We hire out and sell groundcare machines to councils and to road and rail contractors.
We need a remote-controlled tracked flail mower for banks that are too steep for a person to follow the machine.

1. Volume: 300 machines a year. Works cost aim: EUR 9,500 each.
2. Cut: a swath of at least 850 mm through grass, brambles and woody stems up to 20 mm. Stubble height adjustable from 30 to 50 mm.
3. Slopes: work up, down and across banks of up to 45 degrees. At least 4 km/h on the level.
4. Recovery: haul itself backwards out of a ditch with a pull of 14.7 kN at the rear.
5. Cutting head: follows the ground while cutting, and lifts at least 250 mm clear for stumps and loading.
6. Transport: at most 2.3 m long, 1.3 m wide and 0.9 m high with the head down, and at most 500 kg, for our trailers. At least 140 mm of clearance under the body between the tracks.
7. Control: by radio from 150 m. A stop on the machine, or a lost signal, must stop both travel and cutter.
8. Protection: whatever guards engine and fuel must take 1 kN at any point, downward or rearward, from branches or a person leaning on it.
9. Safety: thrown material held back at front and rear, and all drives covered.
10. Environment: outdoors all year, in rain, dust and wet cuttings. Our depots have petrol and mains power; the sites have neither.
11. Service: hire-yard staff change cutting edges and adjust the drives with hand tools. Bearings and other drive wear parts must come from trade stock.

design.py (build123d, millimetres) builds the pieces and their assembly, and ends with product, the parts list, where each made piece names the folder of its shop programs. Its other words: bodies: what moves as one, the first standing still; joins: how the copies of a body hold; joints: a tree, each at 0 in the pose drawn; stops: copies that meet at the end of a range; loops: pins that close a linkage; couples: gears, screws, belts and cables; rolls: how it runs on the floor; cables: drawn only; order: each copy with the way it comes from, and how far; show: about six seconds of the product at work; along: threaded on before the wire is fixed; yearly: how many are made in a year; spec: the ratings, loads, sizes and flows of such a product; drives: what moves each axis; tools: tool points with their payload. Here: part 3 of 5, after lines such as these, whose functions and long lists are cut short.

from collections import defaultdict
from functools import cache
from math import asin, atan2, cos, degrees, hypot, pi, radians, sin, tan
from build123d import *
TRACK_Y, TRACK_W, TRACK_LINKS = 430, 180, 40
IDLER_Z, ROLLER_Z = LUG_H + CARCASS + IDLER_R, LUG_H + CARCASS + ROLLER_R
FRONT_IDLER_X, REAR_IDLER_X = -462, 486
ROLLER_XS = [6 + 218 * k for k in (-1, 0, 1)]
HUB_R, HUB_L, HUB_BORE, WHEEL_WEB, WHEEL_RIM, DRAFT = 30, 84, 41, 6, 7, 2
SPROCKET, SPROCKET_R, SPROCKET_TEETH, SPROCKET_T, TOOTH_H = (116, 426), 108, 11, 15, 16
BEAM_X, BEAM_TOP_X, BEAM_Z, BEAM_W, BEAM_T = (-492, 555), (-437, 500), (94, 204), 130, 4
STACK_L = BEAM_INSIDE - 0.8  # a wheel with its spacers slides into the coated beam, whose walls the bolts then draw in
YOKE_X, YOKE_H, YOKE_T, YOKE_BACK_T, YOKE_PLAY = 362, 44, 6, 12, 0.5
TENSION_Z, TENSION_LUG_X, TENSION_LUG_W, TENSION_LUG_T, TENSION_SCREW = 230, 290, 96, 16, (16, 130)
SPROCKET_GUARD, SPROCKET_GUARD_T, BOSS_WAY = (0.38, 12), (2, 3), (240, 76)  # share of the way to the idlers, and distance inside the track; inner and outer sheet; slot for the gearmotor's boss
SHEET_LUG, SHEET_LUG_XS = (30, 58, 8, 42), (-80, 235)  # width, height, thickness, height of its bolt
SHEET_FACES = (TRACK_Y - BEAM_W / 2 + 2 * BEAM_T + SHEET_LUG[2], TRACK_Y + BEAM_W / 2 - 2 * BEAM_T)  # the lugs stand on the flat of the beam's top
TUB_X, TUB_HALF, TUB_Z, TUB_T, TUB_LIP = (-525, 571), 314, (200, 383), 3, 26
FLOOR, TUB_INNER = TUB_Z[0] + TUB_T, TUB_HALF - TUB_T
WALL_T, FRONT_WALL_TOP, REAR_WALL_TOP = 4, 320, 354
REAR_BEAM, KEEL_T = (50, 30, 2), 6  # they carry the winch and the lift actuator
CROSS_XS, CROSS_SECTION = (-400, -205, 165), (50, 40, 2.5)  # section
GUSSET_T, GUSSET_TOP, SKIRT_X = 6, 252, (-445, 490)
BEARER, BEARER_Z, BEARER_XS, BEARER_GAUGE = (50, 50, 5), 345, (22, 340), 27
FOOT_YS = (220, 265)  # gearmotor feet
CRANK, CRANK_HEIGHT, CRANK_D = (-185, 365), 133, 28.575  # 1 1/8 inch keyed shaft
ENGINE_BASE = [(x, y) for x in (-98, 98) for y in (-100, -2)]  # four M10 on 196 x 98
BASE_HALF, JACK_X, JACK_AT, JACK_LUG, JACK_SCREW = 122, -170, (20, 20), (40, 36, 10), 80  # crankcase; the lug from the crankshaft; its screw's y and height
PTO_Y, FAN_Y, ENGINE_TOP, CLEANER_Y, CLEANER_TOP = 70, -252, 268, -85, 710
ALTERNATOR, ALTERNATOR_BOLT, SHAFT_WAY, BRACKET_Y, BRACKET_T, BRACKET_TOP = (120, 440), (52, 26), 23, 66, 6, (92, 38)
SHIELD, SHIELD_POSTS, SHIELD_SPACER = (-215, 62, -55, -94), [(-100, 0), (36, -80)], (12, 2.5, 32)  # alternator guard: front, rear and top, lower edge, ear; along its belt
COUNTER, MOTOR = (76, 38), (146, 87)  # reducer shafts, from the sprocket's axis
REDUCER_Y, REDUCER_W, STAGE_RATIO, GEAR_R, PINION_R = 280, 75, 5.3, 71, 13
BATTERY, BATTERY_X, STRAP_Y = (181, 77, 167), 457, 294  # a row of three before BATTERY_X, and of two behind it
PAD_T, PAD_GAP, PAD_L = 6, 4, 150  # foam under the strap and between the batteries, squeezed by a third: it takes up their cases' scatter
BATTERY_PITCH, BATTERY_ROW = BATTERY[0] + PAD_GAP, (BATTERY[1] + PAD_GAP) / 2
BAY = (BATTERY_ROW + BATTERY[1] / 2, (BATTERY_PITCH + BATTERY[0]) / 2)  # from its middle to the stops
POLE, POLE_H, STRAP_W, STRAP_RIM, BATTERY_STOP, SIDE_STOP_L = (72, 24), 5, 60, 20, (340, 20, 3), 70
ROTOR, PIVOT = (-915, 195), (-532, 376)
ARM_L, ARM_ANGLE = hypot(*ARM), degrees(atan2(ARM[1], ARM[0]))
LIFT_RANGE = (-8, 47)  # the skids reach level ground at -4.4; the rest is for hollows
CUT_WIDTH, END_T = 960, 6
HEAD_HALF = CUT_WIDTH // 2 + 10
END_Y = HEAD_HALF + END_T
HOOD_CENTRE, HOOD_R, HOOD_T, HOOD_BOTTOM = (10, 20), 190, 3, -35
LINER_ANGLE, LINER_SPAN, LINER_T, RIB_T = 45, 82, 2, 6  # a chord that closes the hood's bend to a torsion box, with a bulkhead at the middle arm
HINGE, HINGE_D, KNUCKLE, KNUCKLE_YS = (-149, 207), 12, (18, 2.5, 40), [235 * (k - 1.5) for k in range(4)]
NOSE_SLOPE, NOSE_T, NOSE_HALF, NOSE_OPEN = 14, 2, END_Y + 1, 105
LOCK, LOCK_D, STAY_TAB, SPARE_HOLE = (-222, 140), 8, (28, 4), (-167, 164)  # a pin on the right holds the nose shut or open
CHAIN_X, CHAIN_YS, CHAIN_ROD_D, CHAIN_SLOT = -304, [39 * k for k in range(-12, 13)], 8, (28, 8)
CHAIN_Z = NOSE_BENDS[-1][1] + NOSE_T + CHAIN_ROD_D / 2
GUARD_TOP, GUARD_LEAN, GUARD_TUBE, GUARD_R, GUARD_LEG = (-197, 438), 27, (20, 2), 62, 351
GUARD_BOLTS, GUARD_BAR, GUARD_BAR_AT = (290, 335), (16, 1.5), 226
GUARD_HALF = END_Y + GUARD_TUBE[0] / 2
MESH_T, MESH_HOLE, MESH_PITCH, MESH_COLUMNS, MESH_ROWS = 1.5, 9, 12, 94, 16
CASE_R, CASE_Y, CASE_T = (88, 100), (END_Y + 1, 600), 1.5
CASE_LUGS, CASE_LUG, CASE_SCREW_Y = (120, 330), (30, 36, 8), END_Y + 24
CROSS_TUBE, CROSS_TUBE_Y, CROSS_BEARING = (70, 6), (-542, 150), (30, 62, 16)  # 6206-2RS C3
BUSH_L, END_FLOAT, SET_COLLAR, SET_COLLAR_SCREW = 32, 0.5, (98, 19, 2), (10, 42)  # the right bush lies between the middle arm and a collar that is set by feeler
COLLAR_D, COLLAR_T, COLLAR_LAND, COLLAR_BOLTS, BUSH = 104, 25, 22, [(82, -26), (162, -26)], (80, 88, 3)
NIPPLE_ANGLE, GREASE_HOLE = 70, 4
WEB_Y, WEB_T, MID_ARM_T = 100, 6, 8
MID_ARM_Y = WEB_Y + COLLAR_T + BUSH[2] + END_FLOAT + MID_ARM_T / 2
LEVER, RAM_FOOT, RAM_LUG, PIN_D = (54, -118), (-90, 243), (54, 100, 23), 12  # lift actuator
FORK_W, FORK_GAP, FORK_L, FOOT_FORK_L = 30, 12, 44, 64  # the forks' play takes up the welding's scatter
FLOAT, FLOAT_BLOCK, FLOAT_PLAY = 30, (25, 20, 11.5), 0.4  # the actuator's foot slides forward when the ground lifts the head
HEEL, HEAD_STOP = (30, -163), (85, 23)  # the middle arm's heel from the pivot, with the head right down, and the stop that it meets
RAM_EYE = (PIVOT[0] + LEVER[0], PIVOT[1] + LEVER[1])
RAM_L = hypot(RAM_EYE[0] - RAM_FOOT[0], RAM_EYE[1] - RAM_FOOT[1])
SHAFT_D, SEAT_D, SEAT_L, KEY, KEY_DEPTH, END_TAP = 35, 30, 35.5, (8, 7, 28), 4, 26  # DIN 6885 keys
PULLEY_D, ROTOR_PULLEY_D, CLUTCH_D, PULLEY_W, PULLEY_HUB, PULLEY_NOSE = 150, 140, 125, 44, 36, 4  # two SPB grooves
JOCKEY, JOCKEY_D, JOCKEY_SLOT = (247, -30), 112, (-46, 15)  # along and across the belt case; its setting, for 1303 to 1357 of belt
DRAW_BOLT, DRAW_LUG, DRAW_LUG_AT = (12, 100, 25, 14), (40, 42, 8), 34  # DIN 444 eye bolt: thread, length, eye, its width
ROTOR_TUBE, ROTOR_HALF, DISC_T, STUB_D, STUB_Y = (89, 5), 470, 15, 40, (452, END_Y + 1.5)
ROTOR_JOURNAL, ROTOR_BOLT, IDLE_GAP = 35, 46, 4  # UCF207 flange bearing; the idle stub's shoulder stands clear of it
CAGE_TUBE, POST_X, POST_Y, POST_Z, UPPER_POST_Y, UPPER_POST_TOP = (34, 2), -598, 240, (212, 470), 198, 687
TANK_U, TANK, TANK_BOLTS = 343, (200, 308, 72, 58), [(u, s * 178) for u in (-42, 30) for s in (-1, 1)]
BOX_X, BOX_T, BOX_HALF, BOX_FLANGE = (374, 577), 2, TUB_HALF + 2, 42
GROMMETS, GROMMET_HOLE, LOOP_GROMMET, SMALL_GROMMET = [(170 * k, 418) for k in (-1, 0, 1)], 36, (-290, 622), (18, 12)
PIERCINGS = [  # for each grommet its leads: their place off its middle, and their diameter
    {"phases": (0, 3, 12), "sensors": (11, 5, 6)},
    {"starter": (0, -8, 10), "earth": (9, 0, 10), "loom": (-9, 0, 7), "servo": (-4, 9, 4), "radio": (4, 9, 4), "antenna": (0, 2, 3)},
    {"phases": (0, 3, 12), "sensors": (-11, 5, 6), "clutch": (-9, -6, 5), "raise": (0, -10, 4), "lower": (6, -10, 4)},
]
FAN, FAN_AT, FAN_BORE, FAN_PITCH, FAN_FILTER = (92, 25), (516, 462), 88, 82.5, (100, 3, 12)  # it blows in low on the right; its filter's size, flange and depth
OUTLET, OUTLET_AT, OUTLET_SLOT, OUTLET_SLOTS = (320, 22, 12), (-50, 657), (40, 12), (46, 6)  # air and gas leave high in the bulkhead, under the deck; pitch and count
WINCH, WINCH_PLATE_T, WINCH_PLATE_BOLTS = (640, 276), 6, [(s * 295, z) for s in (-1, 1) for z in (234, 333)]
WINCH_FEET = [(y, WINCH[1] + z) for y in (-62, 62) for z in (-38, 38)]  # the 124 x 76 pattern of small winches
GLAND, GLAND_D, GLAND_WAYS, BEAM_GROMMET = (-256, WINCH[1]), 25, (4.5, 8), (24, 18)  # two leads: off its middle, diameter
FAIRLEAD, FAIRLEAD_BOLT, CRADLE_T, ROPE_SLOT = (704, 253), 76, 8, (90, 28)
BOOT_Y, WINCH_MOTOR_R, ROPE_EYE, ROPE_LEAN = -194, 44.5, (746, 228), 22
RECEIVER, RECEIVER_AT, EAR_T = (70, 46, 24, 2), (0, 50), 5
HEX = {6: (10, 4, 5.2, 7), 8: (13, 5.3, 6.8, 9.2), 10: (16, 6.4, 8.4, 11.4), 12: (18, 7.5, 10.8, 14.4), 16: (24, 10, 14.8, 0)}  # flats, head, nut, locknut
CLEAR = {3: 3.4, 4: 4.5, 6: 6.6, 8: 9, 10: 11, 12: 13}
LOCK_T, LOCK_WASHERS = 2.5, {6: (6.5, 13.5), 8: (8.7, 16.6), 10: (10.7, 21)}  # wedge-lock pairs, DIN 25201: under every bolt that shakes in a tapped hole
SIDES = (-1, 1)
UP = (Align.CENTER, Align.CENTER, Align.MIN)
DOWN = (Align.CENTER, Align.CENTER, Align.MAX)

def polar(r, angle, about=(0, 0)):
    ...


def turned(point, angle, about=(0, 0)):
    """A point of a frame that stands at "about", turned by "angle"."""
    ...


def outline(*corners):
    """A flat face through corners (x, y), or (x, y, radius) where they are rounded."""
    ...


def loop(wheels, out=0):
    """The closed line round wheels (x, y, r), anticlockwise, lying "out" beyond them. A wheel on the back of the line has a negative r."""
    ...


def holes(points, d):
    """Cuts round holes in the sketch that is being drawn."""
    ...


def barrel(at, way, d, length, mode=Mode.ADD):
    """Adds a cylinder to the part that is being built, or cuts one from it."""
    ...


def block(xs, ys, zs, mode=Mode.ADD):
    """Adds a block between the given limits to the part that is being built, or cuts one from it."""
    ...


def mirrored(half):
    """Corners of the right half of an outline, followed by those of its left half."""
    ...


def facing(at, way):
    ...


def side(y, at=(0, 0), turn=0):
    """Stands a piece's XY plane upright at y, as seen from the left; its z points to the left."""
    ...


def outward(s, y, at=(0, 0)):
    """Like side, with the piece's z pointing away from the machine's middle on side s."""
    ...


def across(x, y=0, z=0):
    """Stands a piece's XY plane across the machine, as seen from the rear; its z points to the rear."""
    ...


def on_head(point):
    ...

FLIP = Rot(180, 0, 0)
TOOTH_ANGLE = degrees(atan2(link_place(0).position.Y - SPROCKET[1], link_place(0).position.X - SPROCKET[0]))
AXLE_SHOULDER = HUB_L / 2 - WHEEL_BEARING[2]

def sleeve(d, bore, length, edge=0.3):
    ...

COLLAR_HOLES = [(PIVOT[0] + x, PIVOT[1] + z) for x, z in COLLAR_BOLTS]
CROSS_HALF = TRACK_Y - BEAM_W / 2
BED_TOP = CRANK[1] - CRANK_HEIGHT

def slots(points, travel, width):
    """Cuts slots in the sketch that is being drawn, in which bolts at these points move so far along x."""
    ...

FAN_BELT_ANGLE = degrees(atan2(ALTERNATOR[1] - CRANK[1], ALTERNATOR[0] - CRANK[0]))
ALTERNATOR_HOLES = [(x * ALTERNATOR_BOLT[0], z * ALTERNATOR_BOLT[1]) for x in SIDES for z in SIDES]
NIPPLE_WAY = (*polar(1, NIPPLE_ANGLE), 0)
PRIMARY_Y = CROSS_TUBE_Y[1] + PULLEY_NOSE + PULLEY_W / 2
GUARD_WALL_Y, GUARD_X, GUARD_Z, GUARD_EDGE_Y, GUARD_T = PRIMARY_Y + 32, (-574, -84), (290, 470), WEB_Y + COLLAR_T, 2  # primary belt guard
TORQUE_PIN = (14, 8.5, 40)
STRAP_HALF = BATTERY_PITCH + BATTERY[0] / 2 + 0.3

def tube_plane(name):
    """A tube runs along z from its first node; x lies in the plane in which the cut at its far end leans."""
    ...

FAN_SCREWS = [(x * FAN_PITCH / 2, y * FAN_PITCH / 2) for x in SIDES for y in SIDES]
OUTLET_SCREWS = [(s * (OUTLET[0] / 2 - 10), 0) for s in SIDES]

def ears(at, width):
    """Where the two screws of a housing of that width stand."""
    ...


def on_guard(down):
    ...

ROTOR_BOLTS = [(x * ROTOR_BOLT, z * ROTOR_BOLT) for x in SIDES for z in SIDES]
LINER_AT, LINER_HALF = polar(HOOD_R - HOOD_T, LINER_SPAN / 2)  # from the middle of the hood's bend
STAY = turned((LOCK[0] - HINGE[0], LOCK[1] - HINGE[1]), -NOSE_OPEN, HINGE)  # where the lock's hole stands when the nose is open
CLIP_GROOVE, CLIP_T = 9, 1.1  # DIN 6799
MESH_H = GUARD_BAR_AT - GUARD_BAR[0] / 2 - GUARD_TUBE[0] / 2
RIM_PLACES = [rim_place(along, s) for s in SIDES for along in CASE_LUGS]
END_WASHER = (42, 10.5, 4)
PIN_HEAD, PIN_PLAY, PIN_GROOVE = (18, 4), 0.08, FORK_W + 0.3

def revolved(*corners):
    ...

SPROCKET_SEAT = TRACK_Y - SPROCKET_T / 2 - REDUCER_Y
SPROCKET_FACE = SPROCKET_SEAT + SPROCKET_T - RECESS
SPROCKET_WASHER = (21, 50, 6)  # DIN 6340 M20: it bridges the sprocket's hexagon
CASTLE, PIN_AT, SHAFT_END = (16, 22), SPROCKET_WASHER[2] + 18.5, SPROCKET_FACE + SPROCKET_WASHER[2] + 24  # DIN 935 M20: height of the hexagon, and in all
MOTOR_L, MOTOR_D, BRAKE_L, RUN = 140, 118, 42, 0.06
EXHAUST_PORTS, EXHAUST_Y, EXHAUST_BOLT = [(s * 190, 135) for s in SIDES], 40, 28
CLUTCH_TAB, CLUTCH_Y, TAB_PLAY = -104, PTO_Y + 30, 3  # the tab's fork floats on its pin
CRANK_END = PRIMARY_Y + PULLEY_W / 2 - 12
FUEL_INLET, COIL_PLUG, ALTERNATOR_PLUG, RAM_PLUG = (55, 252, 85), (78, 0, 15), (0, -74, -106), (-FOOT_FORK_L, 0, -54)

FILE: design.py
def make_silencer():
    rise, off = 238, -150
    with BuildPart() as part:
        barrel((-225, rise, off), (1, 0, 0), 116, 330)
        fillet(part.edges().filter_by(GeomType.CIRCLE), 12)
        barrel((60, rise, off), (0, 0, -1), 32, 110)  # it blows to the right, clear of cage and tank
        barrel((100, rise - 20, off), (1, 0, 0), 34, 90)
        for x, z in EXHAUST_PORTS:
            with BuildSketch(Plane((x, z, -EXHAUST_Y))):
                SlotCenterToCenter(2 * EXHAUST_BOLT, 22)
                Circle(19)
                holes([(s * EXHAUST_BOLT, 0) for s in SIDES], CLEAR[8])
            extrude(amount=-6)
            with BuildLine():
                FilletPolyline((x, z, -EXHAUST_Y - 6), (x, z, off), (x, rise - 20, off), radius=36)
            with BuildSketch(Plane((x, z, -EXHAUST_Y - 6))):
                Circle(15)
            sweep()
        with BuildSketch(Plane.XZ.offset(-rise - 58)):
            with Locations((-60, off)):
                with GridLocations(56, 26, 5, 3):
                    SlotOverall(38, 12)
        extrude(amount=8, mode=Mode.SUBTRACT)
    return part.part


SPB, SPA = (16.3, 3.5, 17.5, 19), (12.7, 2.8, 13.8, 0)  # ISO 4183 grooves: top width, rise over the pitch line, depth, spacing
GROOVE_SLOPE = tan(radians(19))


def grooved_rim(d, groove, width):
    """Corners of a V-pulley's rim, from z = -width / 2 to width / 2."""
    top, rise, depth, spacing = groove
    r, corners = d / 2 + rise, []
    for z in sorted({-spacing / 2, spacing / 2}):
        corners += [(r, z - top / 2), (r - depth, z - top / 2 + depth * GROOVE_SLOPE), (r - depth, z + top / 2 - depth * GROOVE_SLOPE), (r, z + top / 2)]
    return [(r, -width / 2), *corners, (r, width / 2)]


def keyed(corners, bore, key, top):
    with BuildPart() as part:
        add(revolved(*corners))
        Cylinder(bore / 2, 400, mode=Mode.SUBTRACT)
        block((0, top), (-key / 2, key / 2), (-200, 200), Mode.SUBTRACT)
    return part.part


def make_pulley(d):
    w, web = PULLEY_W / 2, d / 2 - 20
    hub = -w - PULLEY_NOSE
    return keyed([(0, hub), (19.5, hub), (19.5, -w), (27, -w), (27, -5), (web, -5), (web, -w), *grooved_rim(d, SPB, PULLEY_W), (web, w), (web, 3), (27, 3), (27, hub + PULLEY_HUB), (0, hub + PULLEY_HUB)],
                 SEAT_D + 0.03, KEY[0] + 0.04, SEAT_D / 2 + 3.3)


FAN_BELT_Y, FAN_PULLEYS = PTO_Y + 19, (100, 70)  # alternator drive


def make_crank_pulley():
    return keyed([(0, -11), *grooved_rim(FAN_PULLEYS[0], SPA, 22), (0, 11)], CRANK_D + 0.03, 6.4, CRANK_D / 2 + 3)


def make_clutch_pulley():
    w, start = PULLEY_W / 2, CLUTCH_Y - PRIMARY_Y
    seat = CRANK_END + 0.5 - PRIMARY_Y
    return keyed([(0, start), (27, start), (27, start + 1.9), (22, start + 1.9), (22, start + 28.1), (75, start + 28.1), (75, -w - 8), (45, -w - 8), (45, -w), *grooved_rim(CLUTCH_D, SPB, PULLEY_W), (30, w), (30, seat), (0, seat)], CRANK_D + 0.03, 6.4, CRANK_D / 2 + 3)


def make_clutch_coil():
    with BuildPart() as part:
        add(revolved((22 + RUN, 2), (72, 2), (72, 28), (22 + RUN, 28)))
        with BuildSketch(Plane.XY.offset(2)):
            add(outline((-60, -20), (-60, 20), (CLUTCH_TAB - 12, 20, 5), (CLUTCH_TAB - 12, -20, 5)))
            slots([(CLUTCH_TAB, 0)], (-20, 0), TORQUE_PIN[0] + TAB_PLAY)
        extrude(amount=5)
        barrel(COIL_PLUG, (-1, 0, 0), 12, 10)
    return part.part


def v_belt(wheels, groove, depth, back):
    """A belt with a rib for each groove, round wheels (x, y, outside radius)."""
    top, _, _, spacing = groove
    path, half, ribs = loop(wheels), top / 2 - 0.02, []
    for z in sorted({-spacing / 2, spacing / 2}):
        ribs += [(0.3, z - half), (0, z - half), (-depth, z - half + depth * GROOVE_SLOPE), (-depth, z + half - depth * GROOVE_SLOPE), (0, z + half), (0.3, z + half)]
    with BuildPart() as part:
        with BuildSketch(Plane(path.position_at(0), x_dir=path.tangent_at(0).cross(Vector(0, 0, 1)), z_dir=-path.tangent_at(0))):
            add(outline(*ribs[1:-1], (back, ribs[-1][1]), (back, ribs[0][1])))
        sweep(path=path)
    return part.part


BELT_BACK = 2.5


def make_primary_belt():
    return v_belt([(*CRANK, CLUTCH_D / 2 + SPB[1]), (*PIVOT, PULLEY_D / 2 + SPB[1])], SPB, 11, BELT_BACK)


def make_rotor_belt():
    r = ROTOR_PULLEY_D / 2 + SPB[1]
    return v_belt([(0, 0, r), (*JOCKEY, -JOCKEY_D / 2 - BELT_BACK), (ARM_L, 0, r)], SPB, 11, BELT_BACK)


def make_alternator_belt():
    return v_belt([(*CRANK, FAN_PULLEYS[0] / 2 + SPA[1]), (*ALTERNATOR, FAN_PULLEYS[1] / 2 + SPA[1])], SPA, 9, 0.6)


def make_alternator():
    with BuildPart() as part:
        Cylinder(68, 130, align=DOWN)
        with Locations((0, 0, -15)):
            with PolarLocations(68, 24):
                Box(8, 5, 100, align=DOWN, mode=Mode.SUBTRACT)
        barrel(ALTERNATOR_PLUG, (0, 1, 0), 20, 14)
        barrel((0, 0, -12), (0, 0, -1), 80, 106, Mode.SUBTRACT)
        barrel((0, 0, 0), (0, 0, -1), 20 + RUN, 126, Mode.SUBTRACT)
        for x, y in ALTERNATOR_HOLES:
            barrel((x, y, 0), (0, 0, -1), 8, 16, Mode.SUBTRACT)
    return part.part


def make_alternator_rotor():
    middle = FAN_BELT_Y - BRACKET_Y
    rim = [(r, middle + z) for r, z in grooved_rim(FAN_PULLEYS[1], SPA, 18)]
    return revolved((0, -125), (10, -125), (10, -117.9), (39, -117.9), (39, -12.1), (10, -12.1), (10, middle - 9), *rim, (0, middle + 9))


def make_jockey_sleeve():
    return revolved((6.1, -25), (12, -25), (12, -22.1), (14, -22.1), (14, -20), (11, -20), (11, 14), (14, 14), (14, 17), (6.1, 17))


def make_jockey_wheel():
    r = JOCKEY_D / 2
    return revolved((11 + RUN, -19.9), (16, -19.9), (16, -22), (r, -22), (r, 22), (16, 22), (16, 13.9), (11 + RUN, 13.9))


def fork(way, length):
    """Adds an actuator's clevis about the pin at the origin; its root lies toward "way"."""
    barrel((0, 0, -FORK_W / 2), (0, 0, 1), 28, FORK_W)
    block((0, way * length), (-14, 14), (-FORK_W / 2, FORK_W / 2))
    block((-way * 15, way * (length - 7)), (-15, 15), (-FORK_GAP / 2, FORK_GAP / 2), Mode.SUBTRACT)
    barrel((0, 0, -FORK_W / 2), (0, 0, 1), PIN_D, FORK_W, Mode.SUBTRACT)


def make_actuator():
    gears, spare = FOOT_FORK_L + 41, 20  # its rod is drawn so far out
    with BuildPart() as part:
        fork(-1, FOOT_FORK_L)
        with BuildSketch(Plane.YZ.offset(-FOOT_FORK_L)):
            with Locations((0, -27)):
                SlotCenterToCenter(54, 58, rotation=90)
        extrude(amount=FOOT_FORK_L - gears)
        barrel((-gears, 0, 0), (-1, 0, 0), 46, RAM_L - FORK_L - spare - gears)
        barrel((-gears, 0, -54), (-1, 0, 0), 56, 120)
        barrel((-gears - 10, 0, 0), (-1, 0, 0), 28 + RUN, RAM_L, Mode.SUBTRACT)
    return part.part


def make_actuator_rod():
    with BuildPart() as part:
        fork(1, FORK_L)
        barrel((FORK_L, 0, 0), (1, 0, 0), 28, RAM_L - FORK_L - FOOT_FORK_L - 71)
    return part.part


def make_flange_bearing():  # UCF207 housing
    with BuildPart() as part:
        with BuildSketch():
            RectangleRounded(117, 117, 13)
            holes(ROTOR_BOLTS, 14)
        extrude(amount=16)
        Cylinder(46, 34, align=UP)
        Cylinder(24 + RUN, 34, align=UP, mode=Mode.SUBTRACT)
        barrel((0, 0, 10), (0, 0, 1), 58, 18, Mode.SUBTRACT)
        barrel((0, 44, 25), (0, 1, 0), 7, 14)
    return part.part


SET_SCREW, SET_SCREW_Z, SET_SCREW_ANGLES = (8, 7), 39, (210, 330)  # M8 x 1
SET_SCREW_WAYS = [(*polar(1, angle), 0) for angle in SET_SCREW_ANGLES]


def make_bearing_insert():  # UC207 inner ring
    with BuildPart() as part:
        add(revolved((ROTOR_JOURNAL / 2, 1.5), (24, 1.5), (24, 10.1), (28.9, 10.1), (28.9, 27.9), (24, 27.9), (24, 44.4), (ROTOR_JOURNAL / 2, 44.4)))
        for way in SET_SCREW_WAYS:
            barrel((0, 0, SET_SCREW_Z), way, SET_SCREW[0], 30, Mode.SUBTRACT)
    return part.part


def make_inner_ring(bore, outside, width):
    return sleeve(bore + 0.32 * (outside - bore), bore, width, 0)

def make_outer_ring(bore, outside, width):
    return sleeve(outside, bore + 0.32 * (outside - bore) + 0.6, width, 0.3)


def make_grease_nipple():
    with BuildPart() as part:
        add(revolved((0, -5.5), (3, -5.5), (3, 3), (2.2, 4), (2.2, 5.5), (3.2, 7), (3.2, 8), (2, 10), (0, 10)))
        with BuildSketch():
            RegularPolygon(3.5, 6, major_radius=False)
        extrude(amount=3)
    return part.part


def make_key():
    with BuildPart() as part:
        with BuildSketch():
            SlotOverall(KEY[2], KEY[0])
        extrude(amount=KEY[1])
    return part.part


def make_draw_bolt():
    d, length, eye, width = DRAW_BOLT
    with BuildPart() as part:
        Cylinder(d / 2, length, align=UP)
        barrel((-width / 2, 0, 0), (1, 0, 0), eye, width)
        barrel((-width / 2, 0, 0), (1, 0, 0), d + 0.1, width, Mode.SUBTRACT)
    return part.part


def make_set_collar():
    (d, width, slit), (seat, height) = SET_COLLAR, SET_COLLAR_SCREW
    with BuildPart() as part:
        add(sleeve(d, CROSS_TUBE[0], width))
        block((-slit / 2, slit / 2), (0, d), (0, width), Mode.SUBTRACT)
        for x, way, size in ((0, -1, 8), (0, 1, 8.5), (seat, 1, 13.5)):
            barrel((x, height, width / 2), (way, 0, 0), size, d, Mode.SUBTRACT)
    return part.part


def make_lock_pin():  # its two spring-loaded balls aren't drawn
    r = LOCK_D / 2 - 0.02
    return revolved((0, -19), (r - 1, -19), (r, -18), (r, 0), (7, 0), (7, 14), (13, 18), (13, 24, 2), (4, 24), (4, 28), (0, 28))


# ---------------------------------------------------------------- bought units: the rest
def make_winch():
    """About the drum's axis, seen from the left; z is the distance to the left of the machine's middle."""
    wall = BOX_X[1] - WINCH[0]
    with BuildPart() as part:
        with BuildSketch(Plane.XY.offset(44), Plane.XY.offset(-70)):
            add(outline((wall, -52), (36, -52, 8), (54, -32, 8), (54, 42, 8), (34, 60, 8), (wall, 60)))
        extrude(amount=26)
        barrel((0, 0, 68), (0, 0, 1), 102, 12)
        barrel((0, 0, 68), (0, 0, 1), 86, 122)
        barrel((0, 0, 80), (0, 0, 1), 94, 8)
        for z, length in ((176, 4), (190, 18)):
            barrel((0, 0, z), (0, 0, 1), 2 * WINCH_MOTOR_R, length)
        barrel((0, 0, -68), (0, 0, -1), 102, 10)
        barrel((0, 0, -68), (0, 0, -1), 98, 52)
        barrel((0, 0, -120), (0, 0, -1), 44, 22)
        barrel((43, 40, -44), (0, 0, 1), 9, 88)
        block((wall, wall + 34), (52, 62), (-68, 68))
        barrel((wall + 22, 62, 30), (0, 1, 0), 16, 8)
        for x, y, d in ((0, 0, 14), (32, 8, 8), (-32, -8, 8)):
            barrel((x, y, 208), (0, 0, 1), d, 2)
        barrel((0, 0, -54), (0, 0, 1), 30 + RUN, 108, Mode.SUBTRACT)
        for y, z in WINCH_FEET:
            barrel((wall, z - WINCH[1], -y), (1, 0, 0), 8, 18, Mode.SUBTRACT)
    return part.part


def make_winch_drum():
    turns = [corner for k in range(15) for corner in ((37, -37.5 + 5 * k), (38, -36.2 + 5 * k), (38, -33.8 + 5 * k))]
    return revolved((0, -53.9), (15, -53.9), (15, -43.5), (47, -43.5), (47, -39), (37, -39), *turns, (37, 37.5), (37, 39), (47, 39), (47, 43.5), (15, 43.5), (15, 53.9), (0, 53.9))


BOOT_TAIL, TANK_TAP = (-30, 0, 15), (-60, 0, -12 - TANK[3])


def make_terminal_boot():
    with BuildPart() as part:
        Cylinder(11, 26, align=UP)
        fillet(part.edges().group_by(Axis.Z)[-1], 8)
        barrel(BOOT_TAIL, (1, 0, 0), 15, -BOOT_TAIL[0])
    return part.part


def make_fairlead():
    with BuildPart() as part:
        with BuildSketch():
            RectangleRounded(2 * FAIRLEAD_BOLT + 24, 70, 6)
            SlotOverall(84, 22, mode=Mode.SUBTRACT)
            holes([(s * FAIRLEAD_BOLT, 0) for s in SIDES], CLEAR[8])
        extrude(amount=3)
        for s in SIDES:
            with BuildSketch(Plane.XZ.offset(s * 33.5)):
                add(outline(*mirrored([(64, 0), (64, 36, 10), (40, 36, 8), (34, 22, 4)])))
            extrude(amount=1.5, both=True)
            block((s * 41, s * 43), (-32, 32), (0, 13))
            for end in SIDES:
                barrel((s * ROLLER_AT[0], end * 35, ROLLER_AT[1]), (0, end, 0), 13, 4)
                barrel((s * 63, end * 15, 3), (0, 0, 1), 10, 4)
    return part.part


ROLLER_AT, GUIDE_AT = (53, 25), (19, 12)


def make_fairlead_roller():
    return revolved((0, -32), (10.5, -32, 1), (10.5, 32, 1), (0, 32))


def make_fairlead_guide():
    return revolved((0, -41), (8.5, -41, 1), (8.5, 41, 1), (0, 41))


def make_rope_eye():
    with BuildPart() as part:
        with BuildSketch():
            SlotOverall(19, 12)
        extrude(amount=34)
        with BuildSketch(Plane.XZ):
            add(Face(loop([(0, 34, 6), (0, 64, 12)]), [loop([(0, 42, 2), (0, 64, 7)])]))
        extrude(amount=3.5, both=True)
    return part.part


def make_fuel_tank():
    length, width, above, below = TANK
    with BuildPart() as part:
        for level, less in ((-below, 16), (4, 0), (above + 4, 12)):
            with BuildSketch(Plane.XY.offset(level)):
                RectangleRounded(length - less, width - less, 22 - less / 2)
        loft(ruled=True)
        fillet(part.edges().group_by(Axis.Z)[-1] + part.edges().group_by(Axis.Z)[0], 10)
        with BuildSketch():
            RectangleRounded(length + 16, width + 16, 28)
        extrude(amount=10)
        with BuildSketch():
            RectangleRounded(150, 2 * TANK_BOLTS[1][1] + 22, 18)
            holes(TANK_BOLTS, CLEAR[6])
        extrude(amount=3)
        with BuildSketch(Plane.XY.offset(above + 4)):
            RectangleRounded(100, 150, 18)
        extrude(amount=-1.5, mode=Mode.SUBTRACT)
        barrel((0, 0, above), (0, 0, 1), 48, 22)
        barrel(TANK_TAP, (0, 0, 1), 12, 14)
        with BuildSketch(Plane.XY.offset(8 - below)):
            RectangleRounded(length - 24, width - 24, 14)
        extrude(amount=above + below - 12, mode=Mode.SUBTRACT)
        barrel((0, 0, 0), (0, 0, 1), 40, above + 22, Mode.SUBTRACT)
    return part.part


def make_fuel_cap():
    return revolved((24, 0), (34, 0), (34, 4), (31, 5), (30, 28, 4), (13, 28), (13, 27), (0, 27), (0, 16), (24, 16))


def make_battery():
    length, width, height = BATTERY
    with BuildPart() as part:
        Box(length, width, height, align=UP)
        fillet(part.edges().filter_by(Axis.X).group_by(Axis.Z)[-1], 3)
        for s in SIDES:
            barrel((s * POLE[0], POLE[1], height), (0, 0, 1), 14, POLE_H)
    return part.part


def make_strap_pad():
    with BuildPart() as part:
        Box(STRAP_W, 2 * STRAP_HALF - 10, PAD_T, align=DOWN)
    return part.part


def make_battery_pad():
    with BuildPart() as part:
        Box(STRAP_W, PAD_L, PAD_T, align=UP)
    return part.part


def terminal_xs(width, count):
    return [(width - 16) * (k / (count - 1) - 0.5) if count > 1 else 0 for k in range(count)]


def make_unit(width, height, depth, terminals):  # switchgear in a housing with two ears
    with BuildPart() as part:
        with BuildSketch():
            RectangleRounded(width, height, 4)
        extrude(amount=depth)
        with BuildSketch():
            RectangleRounded(width + 26, min(height, 24), 5)
            holes(ears((0, 0), width), CLEAR[4])
        extrude(amount=EAR_T)
        for x in terminal_xs(width, terminals):
            barrel((x, 0, depth), (0, 0, 1), 11, 6)
    return part.part


FAN_LEAD = (-FAN[0] / 2, 20, FAN[1] / 2)


def make_fan():  # its impeller is drawn as one with the frame
    size, depth = FAN
    with BuildPart() as part:
        with BuildSketch():
            RectangleRounded(size, size, 5)
            holes([(0, 0)], FAN_BORE)
        extrude(amount=depth)
        Cylinder(17, depth, align=UP)
        with Locations(Pos(0, 0, depth), Pos(0, 0, depth) * Rot(0, 0, 90)):
            Box(size, 4, 3, align=DOWN)
        with Locations(*(Rot(0, 0, 360 * k / 7) * Pos(27, 0, 11) * Rot(50, 0, 0) for k in range(7))):
            Box(29, 20, 1.5)
        for x, y in FAN_SCREWS:
            barrel((x, y, 0), (0, 0, 1), 4, 10, Mode.SUBTRACT)
    return part.part


def make_fan_filter():  # the mat behind its louvres is drawn solid
    size, flange, depth = FAN_FILTER
    with BuildPart() as part:
        with BuildSketch():
            RectangleRounded(size, size, 6)
            holes(FAN_SCREWS, CLEAR[4])
        extrude(amount=flange)
        Cylinder(size / 2, depth, align=UP)
        with BuildSketch(Plane.XY.offset(depth)):
            with GridLocations(0, 9, 1, 9):
                Rectangle(size, 6)
            Circle(FAN_BORE / 2, mode=Mode.INTERSECT)
        extrude(amount=flange - depth, mode=Mode.SUBTRACT)
    return part.part


def make_outlet_filter():  # it opens downward; its mat is drawn solid
    length, height, depth = OUTLET
    with BuildPart() as part:
        with BuildSketch():
            RectangleRounded(length, height, 4)
        extrude(amount=depth)
        with Locations((0, -2, 2)):
            with GridLocations(OUTLET_SLOTS[0], 0, OUTLET_SLOTS[1], 1):
                Box(OUTLET_SLOT[0], height, depth - 4, align=UP, mode=Mode.SUBTRACT)
        for x, y in OUTLET_SCREWS:
            barrel((x, y, 0), (0, 0, 1), 4, 10, Mode.SUBTRACT)
    return part.part


def make_antenna():
    return revolved((0, -14), (11, -14), (11, 0), (18, 0), (18, 6, 3), (0, 7))


def make_stop_button():
    return revolved((0, -52), (10.5, -52), (10.5, -14), (11, -14), (11, 0), (15, 0), (15, 17), (0, 17))


def make_stop_mushroom():
    return revolved((0, 17), (16, 17), (18, 29), (23, 31), (23, 36, 2), (12, 40), (0, 41))


def make_key_switch():
    with BuildPart() as part:
        add(revolved((0, -40), (10.5, -40), (10.5, -14), (11, -14), (11, 0), (15, 0), (15, 4), (12, 6), (12, 9), (0, 9)))
        with BuildSketch(Plane.XZ):
            add(outline(*mirrored([(5, 8), (11, 13, 2), (11, 36, 3)])))
        extrude(amount=2.5, both=True)
    return part.part


def make_star_knob():
    with BuildPart() as part:
        Cylinder(9, 12, align=UP)
        with BuildSketch(Plane.XY.offset(12)) as star:
            Circle(19)
            with PolarLocations(22, 6):
                Circle(7, mode=Mode.SUBTRACT)
            fillet(star.vertices(), 2)
        extrude(amount=10)
        Cylinder(3, 12, align=DOWN)
    return part.part


def make_grommet(hole, bore):
    lip = hole / 2 + 4
    return revolved((bore / 2, -2), (hole / 2, -2), (hole / 2 + 1, 0), (hole / 2, 0), (hole / 2, BOX_T), (lip, BOX_T), (lip, BOX_T + 2), (bore / 2, BOX_T + 2))


def make_pierced_grommet(k):
    with BuildPart() as part:
        add(make_grommet(GROMMET_HOLE, 0))
        for y, z, d in PIERCINGS[k].values():
            barrel((y, z, -2), (0, 0, 1), d, BOX_T + 4, Mode.SUBTRACT)
    return part.part


def make_tube_plug():  # its three barbs are drawn bent to the tube's bore
    r, bore = CAGE_TUBE[0] / 2, CAGE_TUBE[0] / 2 - CAGE_TUBE[1]
    barbs = [corner for z in (-2, -6, -10) for corner in ((bore - 1.5, z), (bore + 0.02, z), (bore + 0.02, z - 1.5), (bore - 1.5, z - 3))]
    return revolved((0, 4), (r, 4, 2), (r, 0), (bore - 1.5, 0), *barbs, (bore - 3, -13), (bore - 3, 1), (0, 1))


def make_gland():
    with BuildPart() as part:
        add(revolved((0, -9), (GLAND_D / 2, -9), (GLAND_D / 2, 0), (15, 0), (15, 18, 3), (0, 18)))
        with Locations(*((0, s * GLAND_WAYS[0]) for s in SIDES)):
            Cylinder(GLAND_WAYS[1] / 2, 40, mode=Mode.SUBTRACT)
    return part.part


def make_chain():
    """Four links of 6 mm chain, hanging from the middle of the rod."""
    with BuildPart() as link:
        with BuildSketch(mode=Mode.PRIVATE) as way:
            SlotCenterToCenter(19, 14.6, rotation=90)
        path = way.wire()
        with BuildSketch(Plane(path.position_at(0), z_dir=path.tangent_at(0))):
            RegularPolygon(3, 8)
        sweep(path=path)
    with BuildPart() as part:
        with Locations(*(Pos(0, -9.75 - 27.9 * k, 0) * Rot(0, 90 * k, 0) for k in range(4))):
            add(link.part)
    return part.part


def make_transmitter_back():
    """Both halves stand on z = 0 and meet at x = 0."""
    with BuildPart() as part:
        for x, width, low, high, r in ((0, 190, 0, 148, 34), (30, 186, 0, 144, 34), (52, 168, 0, 130, 32)):
            with BuildSketch(Plane.YZ.offset(x)):
                add(outline(*mirrored([(width / 2, low, 14), (width / 2 - 6, high, r)])))
        loft()
        for x, width, high in ((50, 140, 124), (78, 122, 104)):
            with BuildSketch(Plane.YZ.offset(x)):
                add(outline(*mirrored([(width / 2, 0, 6), (width / 2, high, 10)])))
        loft()
        block((77, 79), (-52, 52), (10, 94), Mode.SUBTRACT)
        with BuildSketch(Plane.YZ.offset(32)):  # hollows for the fingers
            with Locations(*((s * 90, 50) for s in SIDES)):
                RectangleRounded(48, 140, 20)
        extrude(amount=50, mode=Mode.SUBTRACT)
        for s in SIDES:
            for z in (20, 60, 100):
                barrel((22, s * 78, z), (1, 0, 0), 10, 12, Mode.SUBTRACT)
            for z in (24, 80):
                barrel((77, s * 45, z), (1, 0, 0), 5, 1)
    return part.part


def make_transmitter_front():
    with BuildPart() as part:
        with BuildSketch(Plane.YZ):
            add(outline(*mirrored([(96, 0, 14), (90, 150, 34)])))
        extrude(amount=-30)
        fillet(part.edges().group_by(Axis.X)[0], 6)
        for s in SIDES:
            with BuildSketch(Plane.XZ.offset(s * 80)):
                add(outline((-20, 6), (-118, 12, 26), (-108, 128, 50), (-58, 166, 26), (-20, 136)))
                add(outline((-28, 18), (-100, 24, 16), (-92, 120, 40), (-58, 148, 16), (-28, 124)), mode=Mode.SUBTRACT)
            extrude(amount=7, both=True)
            for k in range(4):  # finger ribs
                barrel((-99.5 + 1.3 * k, s * 80 - 6, 42 + 15 * k), (0, 1, 0), 7, 12)
            barrel((-30, s * 42, 70), (-1, 0, 0), 36, 10)
            barrel((-30, s * 42, 70), (-1, 0, 0), 12, 48)
    return part.part


# ---------------------------------------------------------------- standard fasteners
@cache
def make_bolt(d, length):
    with BuildPart() as part:
        with BuildSketch():
            RegularPolygon(HEX[d][0] / 2, 6, major_radius=False)
        extrude(amount=HEX[d][1])
        Cylinder(d / 2, length, align=DOWN)
    return part.part


@cache
def make_screw(d, length, head, height):
    return revolved((0, -length), (d / 2, -length), (d / 2, 0), (head / 2, 0), (head / 2, height, height / 4), (0, height))


def make_tension_screw():
    with BuildPart() as part:
        add(make_screw(*TENSION_SCREW, 24, 16))
        with BuildSketch(Plane.XY.offset(16)):
            RegularPolygon(7, 6, major_radius=False)
        extrude(amount=-8, mode=Mode.SUBTRACT)
    return part.part


@cache
def make_nut(d, flats, height, collar=0):
    with BuildPart() as part:
        with BuildSketch():
            RegularPolygon(flats / 2, 6, major_radius=False)
        extrude(amount=height)
        if collar:
            Cylinder(0.43 * flats, collar, align=UP)
        Cylinder(d / 2, max(height, collar), align=UP, mode=Mode.SUBTRACT)
    return part.part


def make_locknut(d):
    return make_nut(d, HEX[d][0], *HEX[d][2:])


def make_washer(bore, outside, t):
    return sleeve(outside, bore, t, 0)


def make_lock_washer(d):
    return make_washer(*LOCK_WASHERS[d], LOCK_T)


def make_stud(d, length):
    return revolved((0, -length), (d / 2, -length), (d / 2, 0), (0, 0))


def make_clinch_nut():
    return revolved((3, -0.9), (4.35, -0.9), (4.35, 0), (5.5, 0), (5.5, 4), (3, 4))


def make_e_clip():
    with BuildPart() as part:
        add(sleeve(18.5, CLIP_GROOVE, CLIP_T, 0))
        block((0, 10), (-3.8, 3.8), (0, CLIP_T), Mode.SUBTRACT)
    return part.part


# ---------------------------------------------------------------- where each copy stands, what joins it, and when it goes in
layout, where = defaultdict(list), {}
bodies, joints, joins, couples = defaultdict(list), [], [], []
LEFT, RIGHT, ABOVE, BELOW, FRONT, REAR = (0, -1, 0), (0, 1, 0), (0, 0, 1), (0, 0, -1), (-1, 0, 0), (1, 0, 0)


def put(piece, *places, on="frame"):
    """Stands copies of a piece at places, on a body, and gives their names."""
    names = []
    for at in places:
        layout[piece].append(at)
        names.append(f"{piece}-{len(layout[piece])}")
        where[names[-1]] = at
    bodies[on] += names
    return names


def step(names, way=None, travel=150):
    """Steps that bring copies in from "way", or each along its own z."""
    ways = defaultdict(list)
    for name in names:
        ways[tuple(round(v, 5) + 0.0 for v in way or where[name].z_axis.direction)].append(name)
    return [{"put": together, "from": list(v), "travel": travel} for v, together in ways.items()]


def one_by_one(names, way=None, travel=150):
    return [s for name in names for s in step([name], way, travel)]


def first(names):
    return [{"put": list(names)}]


def group(name, steps, way, travel):
    return [{"group": name, "steps": steps}, {"put": ["@" + name], "from": list(way), "travel": travel}]


def wound(names):
    return [{"put": [name], "in_place": "wound"} for name in names]


def join(how, these, those):
    joins.extend([a, b, how] for a in these for b in those)


def nutted(d, places, travel, washer=0, on="frame"):
    """Locknuts that stand at places, on a washer of that thickness. Gives their steps."""
    steps = step(put(f"Washer M{d}", *places, on=on), travel=travel) if washer else []
    return steps + step(put(f"Locknut M{d}", *(at * Pos(0, 0, washer) for at in places), on=on), travel=travel)


def bolted(d, length, places, grip=None, washer=0, on="frame", nut_washer=0, nut_path=None):
    """Hexagon bolts whose heads lie at places, with a washer of that thickness, and a locknut behind "grip". Gives their steps."""
    steps = step(put(f"Washer M{d}", *places, on=on), travel=10) if washer else []
    steps += step(put(f"Bolt M{d}x{length}", *(at * Pos(0, 0, washer) for at in places), on=on), travel=length + 2)
    behind = [at * Pos(0, 0, -grip) * FLIP for at in places] if grip else []
    if nut_path:
        return steps + [{"put": put(f"Locknut M{d}", *behind, on=on), "path": nut_path}]
    return steps + (nutted(d, behind, length - grip + 1, nut_washer, on) if grip else [])


def locked(d, length, places, on="frame", head="Bolt", path=None):
    """Bolts in tapped holes, each on a wedge-lock washer. Gives their steps."""
    washers, bolts = put(f"Lock washer M{d}", *places, on=on), put(f"{head} M{d}x{length}", *(at * Pos(0, 0, LOCK_T) for at in places), on=on)
    return [{"put": names, "path": path} for names in (washers, bolts)] if path else step(washers, travel=10) + step(bolts, travel=length + 2)


def hinge(name, on, at, y=0, axis=RIGHT, **more):
    joints.append({"name": name, "type": "hinge", "on": on, "moves": name, "at": [at[0], y, at[1]], "axis": list(axis), **more})


def bearing(kind, at, inner_on, outer_on):
    return put(f"{kind} inner ring", at, on=inner_on) + put(f"{kind} outer ring", at, on=outer_on)


def sheeted(piece, k, s, way, travel):
    """Bolts a sprocket's inner (k = 0) or outer guard to its lugs. Gives their steps."""
    face, t = SHEET_FACES[k], SPROCKET_GUARD_T[k]
    sheet = put(piece, side(s * (face + t / 2) + t / 2))
    return step(sheet, way, travel) + locked(6, 16, [outward(s, face + t, (x, BEAM_Z[1] + SHEET_LUG[3])) for x in SHEET_LUG_XS])


# Chassis: MIG-welded in a jig, then powder-coated.
tub = put("Tub", Location())
front_wall = put("Front wall", across(TUB_X[0]))
rear_wall = put("Rear wall", across(TUB_X[1] - WALL_T))
pivot_web = put("Pivot web", side(WEB_Y))
engine_bed = put("Engine bed", Pos(CRANK[0]))
ram_lug = put("Ram lug", side(MID_ARM_Y + MID_ARM_T / 2, RAM_FOOT))
head_stop = put("Head stop", side(MID_ARM_Y + MID_ARM_T / 2, (PIVOT[0] + HEEL[0], FLOOR)))
JACK = across(CRANK[0] + JACK_X, JACK_AT[0], BED_TOP + JACK_AT[1])
jack_lug = put("Jack lug", JACK)
bearers = put("Drive bearer", *(Location(Plane((x + s * BEARER_GAUGE, 0, BEARER_Z), x_dir=(-s, 0, 0), z_dir=(0, -s, 0))) for s, x in zip(SIDES, BEARER_XS)))
alternator_bracket = put("Alternator bracket", side(BRACKET_Y + BRACKET_T, ALTERNATOR))
cross_members = put("Cross member", *(side(0, (x, TUB_Z[0] - CROSS_SECTION[1] / 2)) for x in CROSS_XS))
skirts = put("Skirt", *(Pos(sum(SKIRT_X) / 2, s * (TUB_HALF + CROSS_HALF) / 2, TUB_Z[0]) for s in SIDES))
rear_beam = put("Rear beam", side(0, (TUB_X[1] - WALL_T - REAR_BEAM[1] / 2, WINCH[1]), 90))
keel = put("Keel", side(MID_ARM_Y + KEEL_T / 2, (sum(CROSS_XS[1:]) / 2, TUB_Z[0] - CROSS_SECTION[1] / 2)))
STOP_Z = FLOOR + BATTERY_STOP[1] / 2
battery_stops = put("Sill", across(BATTERY_X - BAY[0], 0, STOP_Z) * FLIP) + put("Battery stop", across(BATTERY_X + BAY[0], 0, STOP_Z))
battery_stops += put("Side stop", *(outward(s, BAY[1], (BATTERY_X + BATTERY_ROW, STOP_Z)) for s in SIDES))
gussets = put("Gusset", *(Pos(x, s * TUB_HALF, FLOOR) * Rot(0, 0, 90 * s) * Rot(90, 0, 0) for x in CROSS_XS for s in SIDES))
beams = put("Track beam", *(Pos(0, s * TRACK_Y) for s in SIDES))
tension_lugs = put("Tension lug", *(across(TENSION_LUG_X, s * TRACK_Y, TENSION_Z) for s in SIDES))
guard_lugs = put("Sprocket guard lug", *(side(s * (y - SHEET_LUG[2] / 2) + SHEET_LUG[2] / 2, (x, BEAM_Z[1])) for s in SIDES for y in SHEET_FACES for x in SHEET_LUG_XS))
join("weld", tub, front_wall + rear_wall + pivot_web + engine_bed + ram_lug + head_stop + bearers + battery_stops + cross_members + gussets + rear_beam + keel)
join("weld", rear_wall, rear_beam)
join("weld", engine_bed, jack_lug)
join("weld", keel, cross_members[1:])
join("weld", front_wall, pivot_web)
join("weld", bearers, alternator_bracket)
join("weld", cross_members, beams + skirts)
join("weld", beams[:1], guard_lugs[:4])
join("weld", beams[1:], guard_lugs[4:])
joins += [[gusset, skirts[k % 2], "weld"] for k, gusset in enumerate(gussets)] + [[*pair, "weld"] for pair in zip(beams, tension_lugs)]
order = first(tub) + step(engine_bed + ram_lug + head_stop, ABOVE, 250) + step(jack_lug, ABOVE, 250) + step(pivot_web, ABOVE, 250) + step(bearers, REAR, 650) + step(alternator_bracket, ABOVE) + step(front_wall, FRONT)
order += step(battery_stops, ABOVE, 350) + step(rear_beam, REAR) + step(rear_wall, REAR) + step(cross_members, BELOW) + step(keel, BELOW)
for k, way in enumerate((LEFT, RIGHT)):
    order += step([skirts[k]], way) + step(gussets[k::2], way) + step([beams[k]], way)
order += step(tension_lugs + guard_lugs, ABOVE)

# Alternator and lift actuator go in first, while the tub is empty.
hinge("alternator", "frame", ALTERNATOR)
alternator_at = outward(1, BRACKET_Y, ALTERNATOR)
alternator_rotor = put("Alternator rotor", alternator_at, on="alternator")
order += step(put("Alternator", alternator_at) + alternator_rotor, ABOVE, 300)
order += locked(8, 20, [alternator_at * Pos(x, z, BRACKET_T) for x, z in ALTERNATOR_HOLES])
RAM_WAY = Vector(RAM_EYE[0] - RAM_FOOT[0], 0, RAM_EYE[1] - RAM_FOOT[1]).normalized()
RAM_TILT = -degrees(atan2(RAM_WAY.Z, -RAM_WAY.X))


def ram_stroke(lift):
    x, z = turned(LEVER, -lift, PIVOT)
    return round(hypot(x - RAM_FOOT[0], z - RAM_FOOT[1]) - RAM_L, 2)


def pinned(at, on):
    pin_at = outward(1, MID_ARM_Y + FORK_W / 2, at)
    return step(put("Ram pin", pin_at, on=on), travel=40) + step(put("E-clip", pin_at * Pos(0, 0, -PIN_GROOVE - CLIP_T - 0.05) * Rot(0, 0, 90), on=on), ABOVE, 22)


SEATED = {"float": 0}  # while the actuator carries the head, its foot lies at the slot's rear end
joints.append({"name": "float", "type": "slide", "on": "frame", "moves": "float", "at": [RAM_FOOT[0], MID_ARM_Y, RAM_FOOT[1]], "axis": list(FRONT), "range": [0, FLOAT], "holds_by": "load"})
float_block = put("Float block", side(MID_ARM_Y + FLOAT_BLOCK[2] / 2, RAM_FOOT), on="float")
hinge("actuator", "float", RAM_FOOT, MID_ARM_Y, range=[-4, 4], after=SEATED)
joints.append({"name": "lift", "type": "slide", "on": "actuator", "moves": "lift", "at": [RAM_EYE[0], MID_ARM_Y, RAM_EYE[1]], "axis": list(RAM_WAY), "range": [ram_stroke(a) for a in LIFT_RANGE], "after": SEATED})
actuator = put("Actuator", side(MID_ARM_Y, RAM_FOOT, RAM_TILT), on="actuator") + put("Actuator rod", side(MID_ARM_Y, RAM_EYE, RAM_TILT), on="lift")
order += step(float_block, RIGHT, 30) + step(actuator, ABOVE, 300) + pinned(RAM_FOOT, "actuator")

# Wheels, gearmotors and tracks. The rear axles are set in their slots and then clamped, so they belong to the frame
# Rated torque climbs 25 degrees without end. A bank of 45 takes 205 N m, for two minutes at a time: the windings' thermistors then cut the current back. The brakes hold 225.
drives, road_wheels = [], []
for s, hand in zip(SIDES, ("left", "right")):
    out, y = (0, s, 0), s * TRACK_Y
    stations = [("front idler", "Idler", FRONT_IDLER_X, IDLER_Z), *((f"roller {k + 1}", "Roller", x, ROLLER_Z) for k, x in enumerate(ROLLER_XS)), ("rear idler", "Idler", REAR_IDLER_X, IDLER_Z)]
    wheels = []
    for station, piece, *at in stations:
        name, ends, rear = f"{hand} {station}", [side(y, at), side(y, at) * FLIP], at[0] == REAR_IDLER_X
        hinge(name, "frame", at, y, LEFT)
        wheel, axle = put(piece, ends[0], on=name), put("Axle", ends[0])
        steps = first(wheel) + step(axle)
        for end in ends:
            rings = bearing("Wheel bearing", end * Pos(0, 0, AXLE_SHOULDER), "frame", name)
            join("press", rings[1:], wheel)
            steps += step(rings, travel=40)
        steps += step(put("Short spacer" if rear else "Wheel spacer", *(end * Pos(0, 0, HUB_L / 2) for end in ends)), travel=25)
        if rear:
            back, forks = put("Yoke back", across(YOKE_X, y, IDLER_Z)), put("Yoke cheek", *(end * Pos(0, 0, STACK_L / 2 - YOKE_T) for end in ends))
            join("weld", back, forks)
            steps = first(back) + step(forks, REAR) + group(name + " hub", steps, REAR, 200)
        order += group(name, steps, REAR if rear else BELOW, 260)
        faces = [end * Pos(0, 0, BEAM_W / 2) for end in ends]
        order += step(put("Axle washer", *faces), travel=10) + step(put("Bolt M12x30", *(face * Pos(0, 0, 3) for face in faces)), travel=32)
        wheels.append((name, wheel[0]))
    order += step(put("Tension nut", facing((TENSION_LUG_X, y, TENSION_Z), FRONT)), travel=20) + step(put("Tension screw", facing((YOKE_X - TENSION_SCREW[1], y, TENSION_Z), FRONT)), travel=135)

    name, casing = hand + " sprocket", outward(s, REDUCER_Y, SPROCKET)
    shaft_at, motor_at = casing * Rot(0, 0, -TOOTH_ANGLE * (1 + s)), casing * Pos(MOTOR[0], -s * MOTOR[1], -REDUCER_W) * Rot(0, 0, 90 * s)
    for body, at in ((name, (0, 0)), (hand + " countershaft", COUNTER), (hand + " motor", MOTOR)):
        hinge(body, "frame", (SPROCKET[0] + at[0], SPROCKET[1] + at[1]), s * (REDUCER_Y - REDUCER_W / 2), LEFT)
    shaft, counter = put("Output shaft", shaft_at, on=name), put("Countershaft", casing * Pos(COUNTER[0], -s * COUNTER[1]), on=hand + " countershaft")
    stator, rotor = put("Motor stator", motor_at), put("Motor rotor", motor_at, on=hand + " motor")
    order += step(put(hand.title() + " reducer", casing) + shaft + counter + stator + rotor + put("Motor brake", motor_at * Pos(0, 0, -MOTOR_L)), ABOVE, 300)
    for x, clear in zip(BEARER_XS, (-70, 70)):
        order += bolted(10, 35, [Pos(x, s * foot, BEARER_Z + 12) for foot in FOOT_YS], 12 + BEARER[2], nut_path=[[0, 0, -65], [clear, 0, 0], [0, 0, 400]])
    order += sheeted("Inner sprocket guard", 0, s, ABOVE, 300)
    sprocket = put("Sprocket", shaft_at * Pos(0, 0, SPROCKET_SEAT), on=name)
    face = shaft_at * Pos(0, 0, SPROCKET_FACE)
    pin = put("Spring pin", face * Pos(0, 0, PIN_AT) * Rot(0, 90, 0), on=name)
    order += one_by_one(sprocket + put("Sprocket washer", face, on=name) + put("Castle nut", face * Pos(0, 0, SPROCKET_WASHER[2]), on=name) + pin, travel=60)
    join("press", pin, shaft)
    track = put("Track", side(y))
    order += wound(track)  # endless: it is worked over the wheels while the rear idler stands forward
    order += sheeted("Outer sprocket guard", 1, s, out, 150)
    couples += [{"follows": hand + " countershaft", "drive": name, "ratio": -STAGE_RATIO, "between": counter + shaft, "unit": True},
                {"follows": hand + " motor", "drive": hand + " countershaft", "ratio": -STAGE_RATIO, "between": rotor + counter, "unit": True}]
    couples += [{"follows": joint, "drive": name, "between": [wheel, *sprocket], "belt": track[0]} for joint, wheel in wheels]
    drives.append({"joint": name, "by": stator + rotor, "rated": 123, "peak": 300, "speed": 640, "brake": True})  # 4.8 N m x 28.1 x 0.91 at 3000 rpm
    road_wheels.append([name, *sprocket])


def end_bolt(at, on):
    return step(put("End washer", at, on=on), travel=10) + locked(10, 25, [at * Pos(0, 0, END_WASHER[2])], on)


# The engine gets its pulley and clutch on the bench. The clutch is engaged, so its pulley belongs to the crankshaft
hinge("crankshaft", "frame", CRANK)
engine_at = side(0, CRANK)
engine_block, crankshaft = put("Engine block", engine_at), put("Crankshaft", engine_at, on="crankshaft")
air_cleaner = put("Air cleaner", Pos(CRANK[0], CLEANER_Y, CRANK[1] + ENGINE_TOP))
crank_pulley = put("Crank pulley", outward(1, FAN_BELT_Y, CRANK), on="crankshaft")
clutch_pulley = put("Clutch pulley", outward(1, PRIMARY_Y, CRANK), on="crankshaft")
clutch_at = outward(1, CLUTCH_Y, CRANK)
alternator_belt = put("Alternator belt", side(FAN_BELT_Y))
engine = first(engine_block + crankshaft + put("Engine shroud", engine_at) + air_cleaner) + step(crank_pulley) + step(put("Clutch coil", clutch_at) + clutch_pulley)
engine += end_bolt(outward(1, CRANK_END + 0.5, CRANK), "crankshaft")
order += step(put("Jack nut", JACK * FLIP), travel=15) + step(put("Jack screw", JACK * Pos(0, 0, -JACK_X - BASE_HALF - JACK_SCREW) * FLIP), travel=JACK_SCREW + 2)
order += group("engine", engine, ABOVE, 450) + wound(alternator_belt)  # endless: it goes over the clutch and its tab
torque_pin = outward(1, PTO_Y, (CRANK[0] + CLUTCH_TAB, CRANK[1]))
order += step(put("Torque pin", torque_pin), travel=60) + locked(8, 60, [torque_pin * Pos(0, 0, TORQUE_PIN[2])])
order += locked(10, 25, [facing((CRANK[0] + x, y, BED_TOP - WALL_T), BELOW) for x, y in ENGINE_BASE])
shield = side(BRACKET_Y + BRACKET_T + SHIELD_SPACER[2], ALTERNATOR, FAN_BELT_ANGLE)
order += step(put("Guard spacer", *(shield * Pos(*at) for at in SHIELD_POSTS)), RIGHT, 20) + step(put("Alternator guard", shield), ABOVE, 250)
order += locked(6, 45, [shield * Pos(*at, -BOX_T) * FLIP for at in SHIELD_POSTS])

# Collars for the head's pivot. The right one, on its web, takes the side thrust both ways.
for y, flange_y, s, grip in ((-TUB_HALF, -TUB_HALF - COLLAR_T, -1, TUB_T), (WEB_Y + COLLAR_T, WEB_Y + COLLAR_T, 1, WEB_T)):
    collar, bush = put("Collar", side(y, PIVOT)), put("Pivot bush", outward(s, s * flange_y, PIVOT) * Rot(0, 0, -NIPPLE_ANGLE * (1 + s)))
    nipple = put("Grease nipple", side(y, PIVOT) * facing((*polar(COLLAR_D / 2, NIPPLE_ANGLE), COLLAR_T / 2), NIPPLE_WAY))
    join("press", collar, bush)
    order += group(f"collar {collar[0][-1]}", first(collar) + step(bush, travel=40) + step(nipple, travel=10), (0, s, 0), 40)
    back = GUARD_T * (s > 0)
    if back:
        order += step(put("Guard back", side(y + back, PIVOT)), RIGHT, 40)
    order += bolted(12, 50, [outward(s, s * flange_y + back, at) for at in COLLAR_HOLES], back + COLLAR_T + grip)

# Head shell: MIG-welded in a jig, then powder-coated.
HEAD, CASE = side(0, ROTOR), side(0, ROTOR, ARM_ANGLE)
hinge("head", "frame", PIVOT, range=list(LIFT_RANGE), after=SEATED)
hood = put("Hood", HEAD, on="head")
end_plates = put("Left end plate", HEAD * Pos(0, 0, HEAD_HALF), on="head") + put("Right end plate", HEAD * Pos(0, 0, -END_Y), on="head")
middle_arm = put("Middle arm", HEAD * Pos(0, 0, -MID_ARM_Y - MID_ARM_T / 2), on="head")
case_lugs = put("Case lug", *(CASE * Pos(0, 0, END_Y) * at * Pos(0, 0, -CASE_T - CASE_LUG[2]) for at in RIM_PLACES), on="head")
chord = HEAD * Pos(*polar(LINER_AT, LINER_ANGLE, HOOD_CENTRE)) * Rot(0, 0, LINER_ANGLE)
rib = put("Hood rib", chord * Pos(0, 0, -MID_ARM_Y - RIB_T / 2), on="head")
liner = put("Hood liner", chord * Location(Plane((0, 0, 0), x_dir=(0, 1, 0), z_dir=(-1, 0, 0))), on="head")
DRAW = CASE * Pos(JOCKEY[0], JOCKEY[1], END_Y) * Location(Plane((0, 0, 0), x_dir=(0, 0, 1), z_dir=(0, 1, 0)))  # x out of the end plate, z along the draw bolt
draw_lug = put("Draw lug", DRAW * Pos(0, 0, DRAW_LUG_AT), on="head")
join("weld", hood, end_plates + middle_arm + rib + liner)
join("weld", liner, end_plates + rib)
join("weld", end_plates[:1], case_lugs + draw_lug)
head = first(hood) + step(rib, (-0.6, 0, -0.8)) + step(liner) + step(end_plates[:1], LEFT) + step(end_plates[1:], RIGHT) + step(middle_arm, REAR) + step(case_lugs + draw_lug, LEFT)

# Nose flap with its chain curtain. A pin locks it shut to the end plate, or open to the guard's tab for changing flails.
hinge("nose", "head", on_head(HINGE), range=[0, NOSE_OPEN], holds_by="hand")
nose = put("Nose", HEAD, on="nose")
cheeks = put("Nose cheek", HEAD * Pos(0, 0, NOSE_HALF), on="nose") + put("Lock cheek", HEAD * Pos(0, 0, -NOSE_HALF - NOSE_T), on="nose")
knuckles = put("Knuckle", *(HEAD * Pos(*HINGE, y - KNUCKLE[2] / 2) for y in [*KNUCKLE_YS, *(s * (HEAD_HALF - 2.5 - KNUCKLE[2] / 2) for s in SIDES)]), on="nose")
chains = []
for k, y in enumerate(CHAIN_YS, 1):
    chains += put("Chain", HEAD * Pos(CHAIN_X, CHAIN_Z, -y), on=f"chain {k}")
    hinge(f"chain {k}", "nose", on_head((CHAIN_X, CHAIN_Z)), y, slack=True)
chain_rod = put("Chain rod", HEAD * Pos(CHAIN_X, CHAIN_Z, NOSE_HALF + 13), on="nose")
join("weld", nose, cheeks + knuckles)
flap = first(nose) + step(cheeks[:1], LEFT) + step(cheeks[1:], RIGHT) + step(knuckles, REAR) + step(chains, BELOW, 40) + step(chain_rod, LEFT, 1050)
flap += step(put("Locknut M8", *(outward(s, NOSE_HALF + NOSE_T, on_head((CHAIN_X, CHAIN_Z))) for s in SIDES), on="nose"), travel=15)
head += group("nose", flap, (-0.6, 0, 0.8), 300) + step(put("Hinge rod", HEAD * Pos(*HINGE), on="head"), LEFT, 1020)
head += step(put("E-clip", *(outward(s, END_Y + 0.35, on_head(HINGE)) for s in SIDES), on="head"), FRONT, 25)
lock = outward(1, NOSE_HALF + NOSE_T, on_head(LOCK))
joints.append({"name": "lock pin", "type": "slide", "on": "head", "moves": "lock pin", "at": list(lock.position), "axis": list(RIGHT), "range": [0, 40], "loose": True})
head += step(put("Lock pin", lock, on="lock pin"), travel=40)

# Front guard.
GUARD = Location(Plane((ROTOR[0] + GUARD_TOP[0], 0, ROTOR[1] + GUARD_TOP[1]), x_dir=RIGHT, z_dir=(cos(radians(GUARD_LEAN)), 0, sin(radians(GUARD_LEAN)))))
hoop, guard_bar = put("Guard hoop", GUARD, on="head"), put("Guard bar", GUARD * tube_plane("Guard bar").location, on="head")
mesh = put("Guard mesh", GUARD * Pos(0, -(GUARD_TUBE[0] + MESH_H) / 2, -MESH_T / 2), on="head")
LEG_BOLTS = [outward(s, END_Y, on_head(on_guard(down))) for s in SIDES for down in GUARD_BOLTS]
leg_sleeves = put("Leg sleeve", *LEG_BOLTS, on="head")
stay_tab = put("Stay tab", side(GUARD_HALF + STAY_TAB[1] / 2, on_head(STAY), GUARD_LEAN), on="head")
join("weld", hoop, guard_bar + mesh + leg_sleeves + stay_tab)
join("weld", guard_bar, mesh)
head += group("guard", first(hoop) + step(guard_bar, tuple(-GUARD.y_axis.direction), 160) + step(mesh) + step(leg_sleeves, travel=25) + step(stay_tab, FRONT), tuple(GUARD.y_axis.direction), 200)
head += bolted(8, 40, [at * Pos(0, 0, -END_T) * FLIP for at in LEG_BOLTS], END_T + GUARD_TUBE[0], on="head", nut_washer=1.6)

# Rotor: welded and straightened, then its journals are ground between centres, and it is balanced in two planes to G16. It carries 30 pairs of flails.
hinge("rotor", "head", ROTOR)
rotor_tube = put("Rotor tube", HEAD * Pos(0, 0, -ROTOR_HALF), on="rotor")
rotor = first(rotor_tube)
stubs = []
for end, piece, way in ((HEAD, "Drive stub", LEFT), (HEAD * FLIP, "Idle stub", RIGHT)):
    disc, shaft = put("Rotor disc", end * Pos(0, 0, ROTOR_HALF - DISC_T + 5), on="rotor"), put(piece, end * Pos(0, 0, STUB_Y[0]), on="rotor")
    join("weld", disc, shaft + rotor_tube)
    rotor += group(piece.lower(), first(shaft) + step(disc), way, 60)
    stubs += shaft
hanging = []
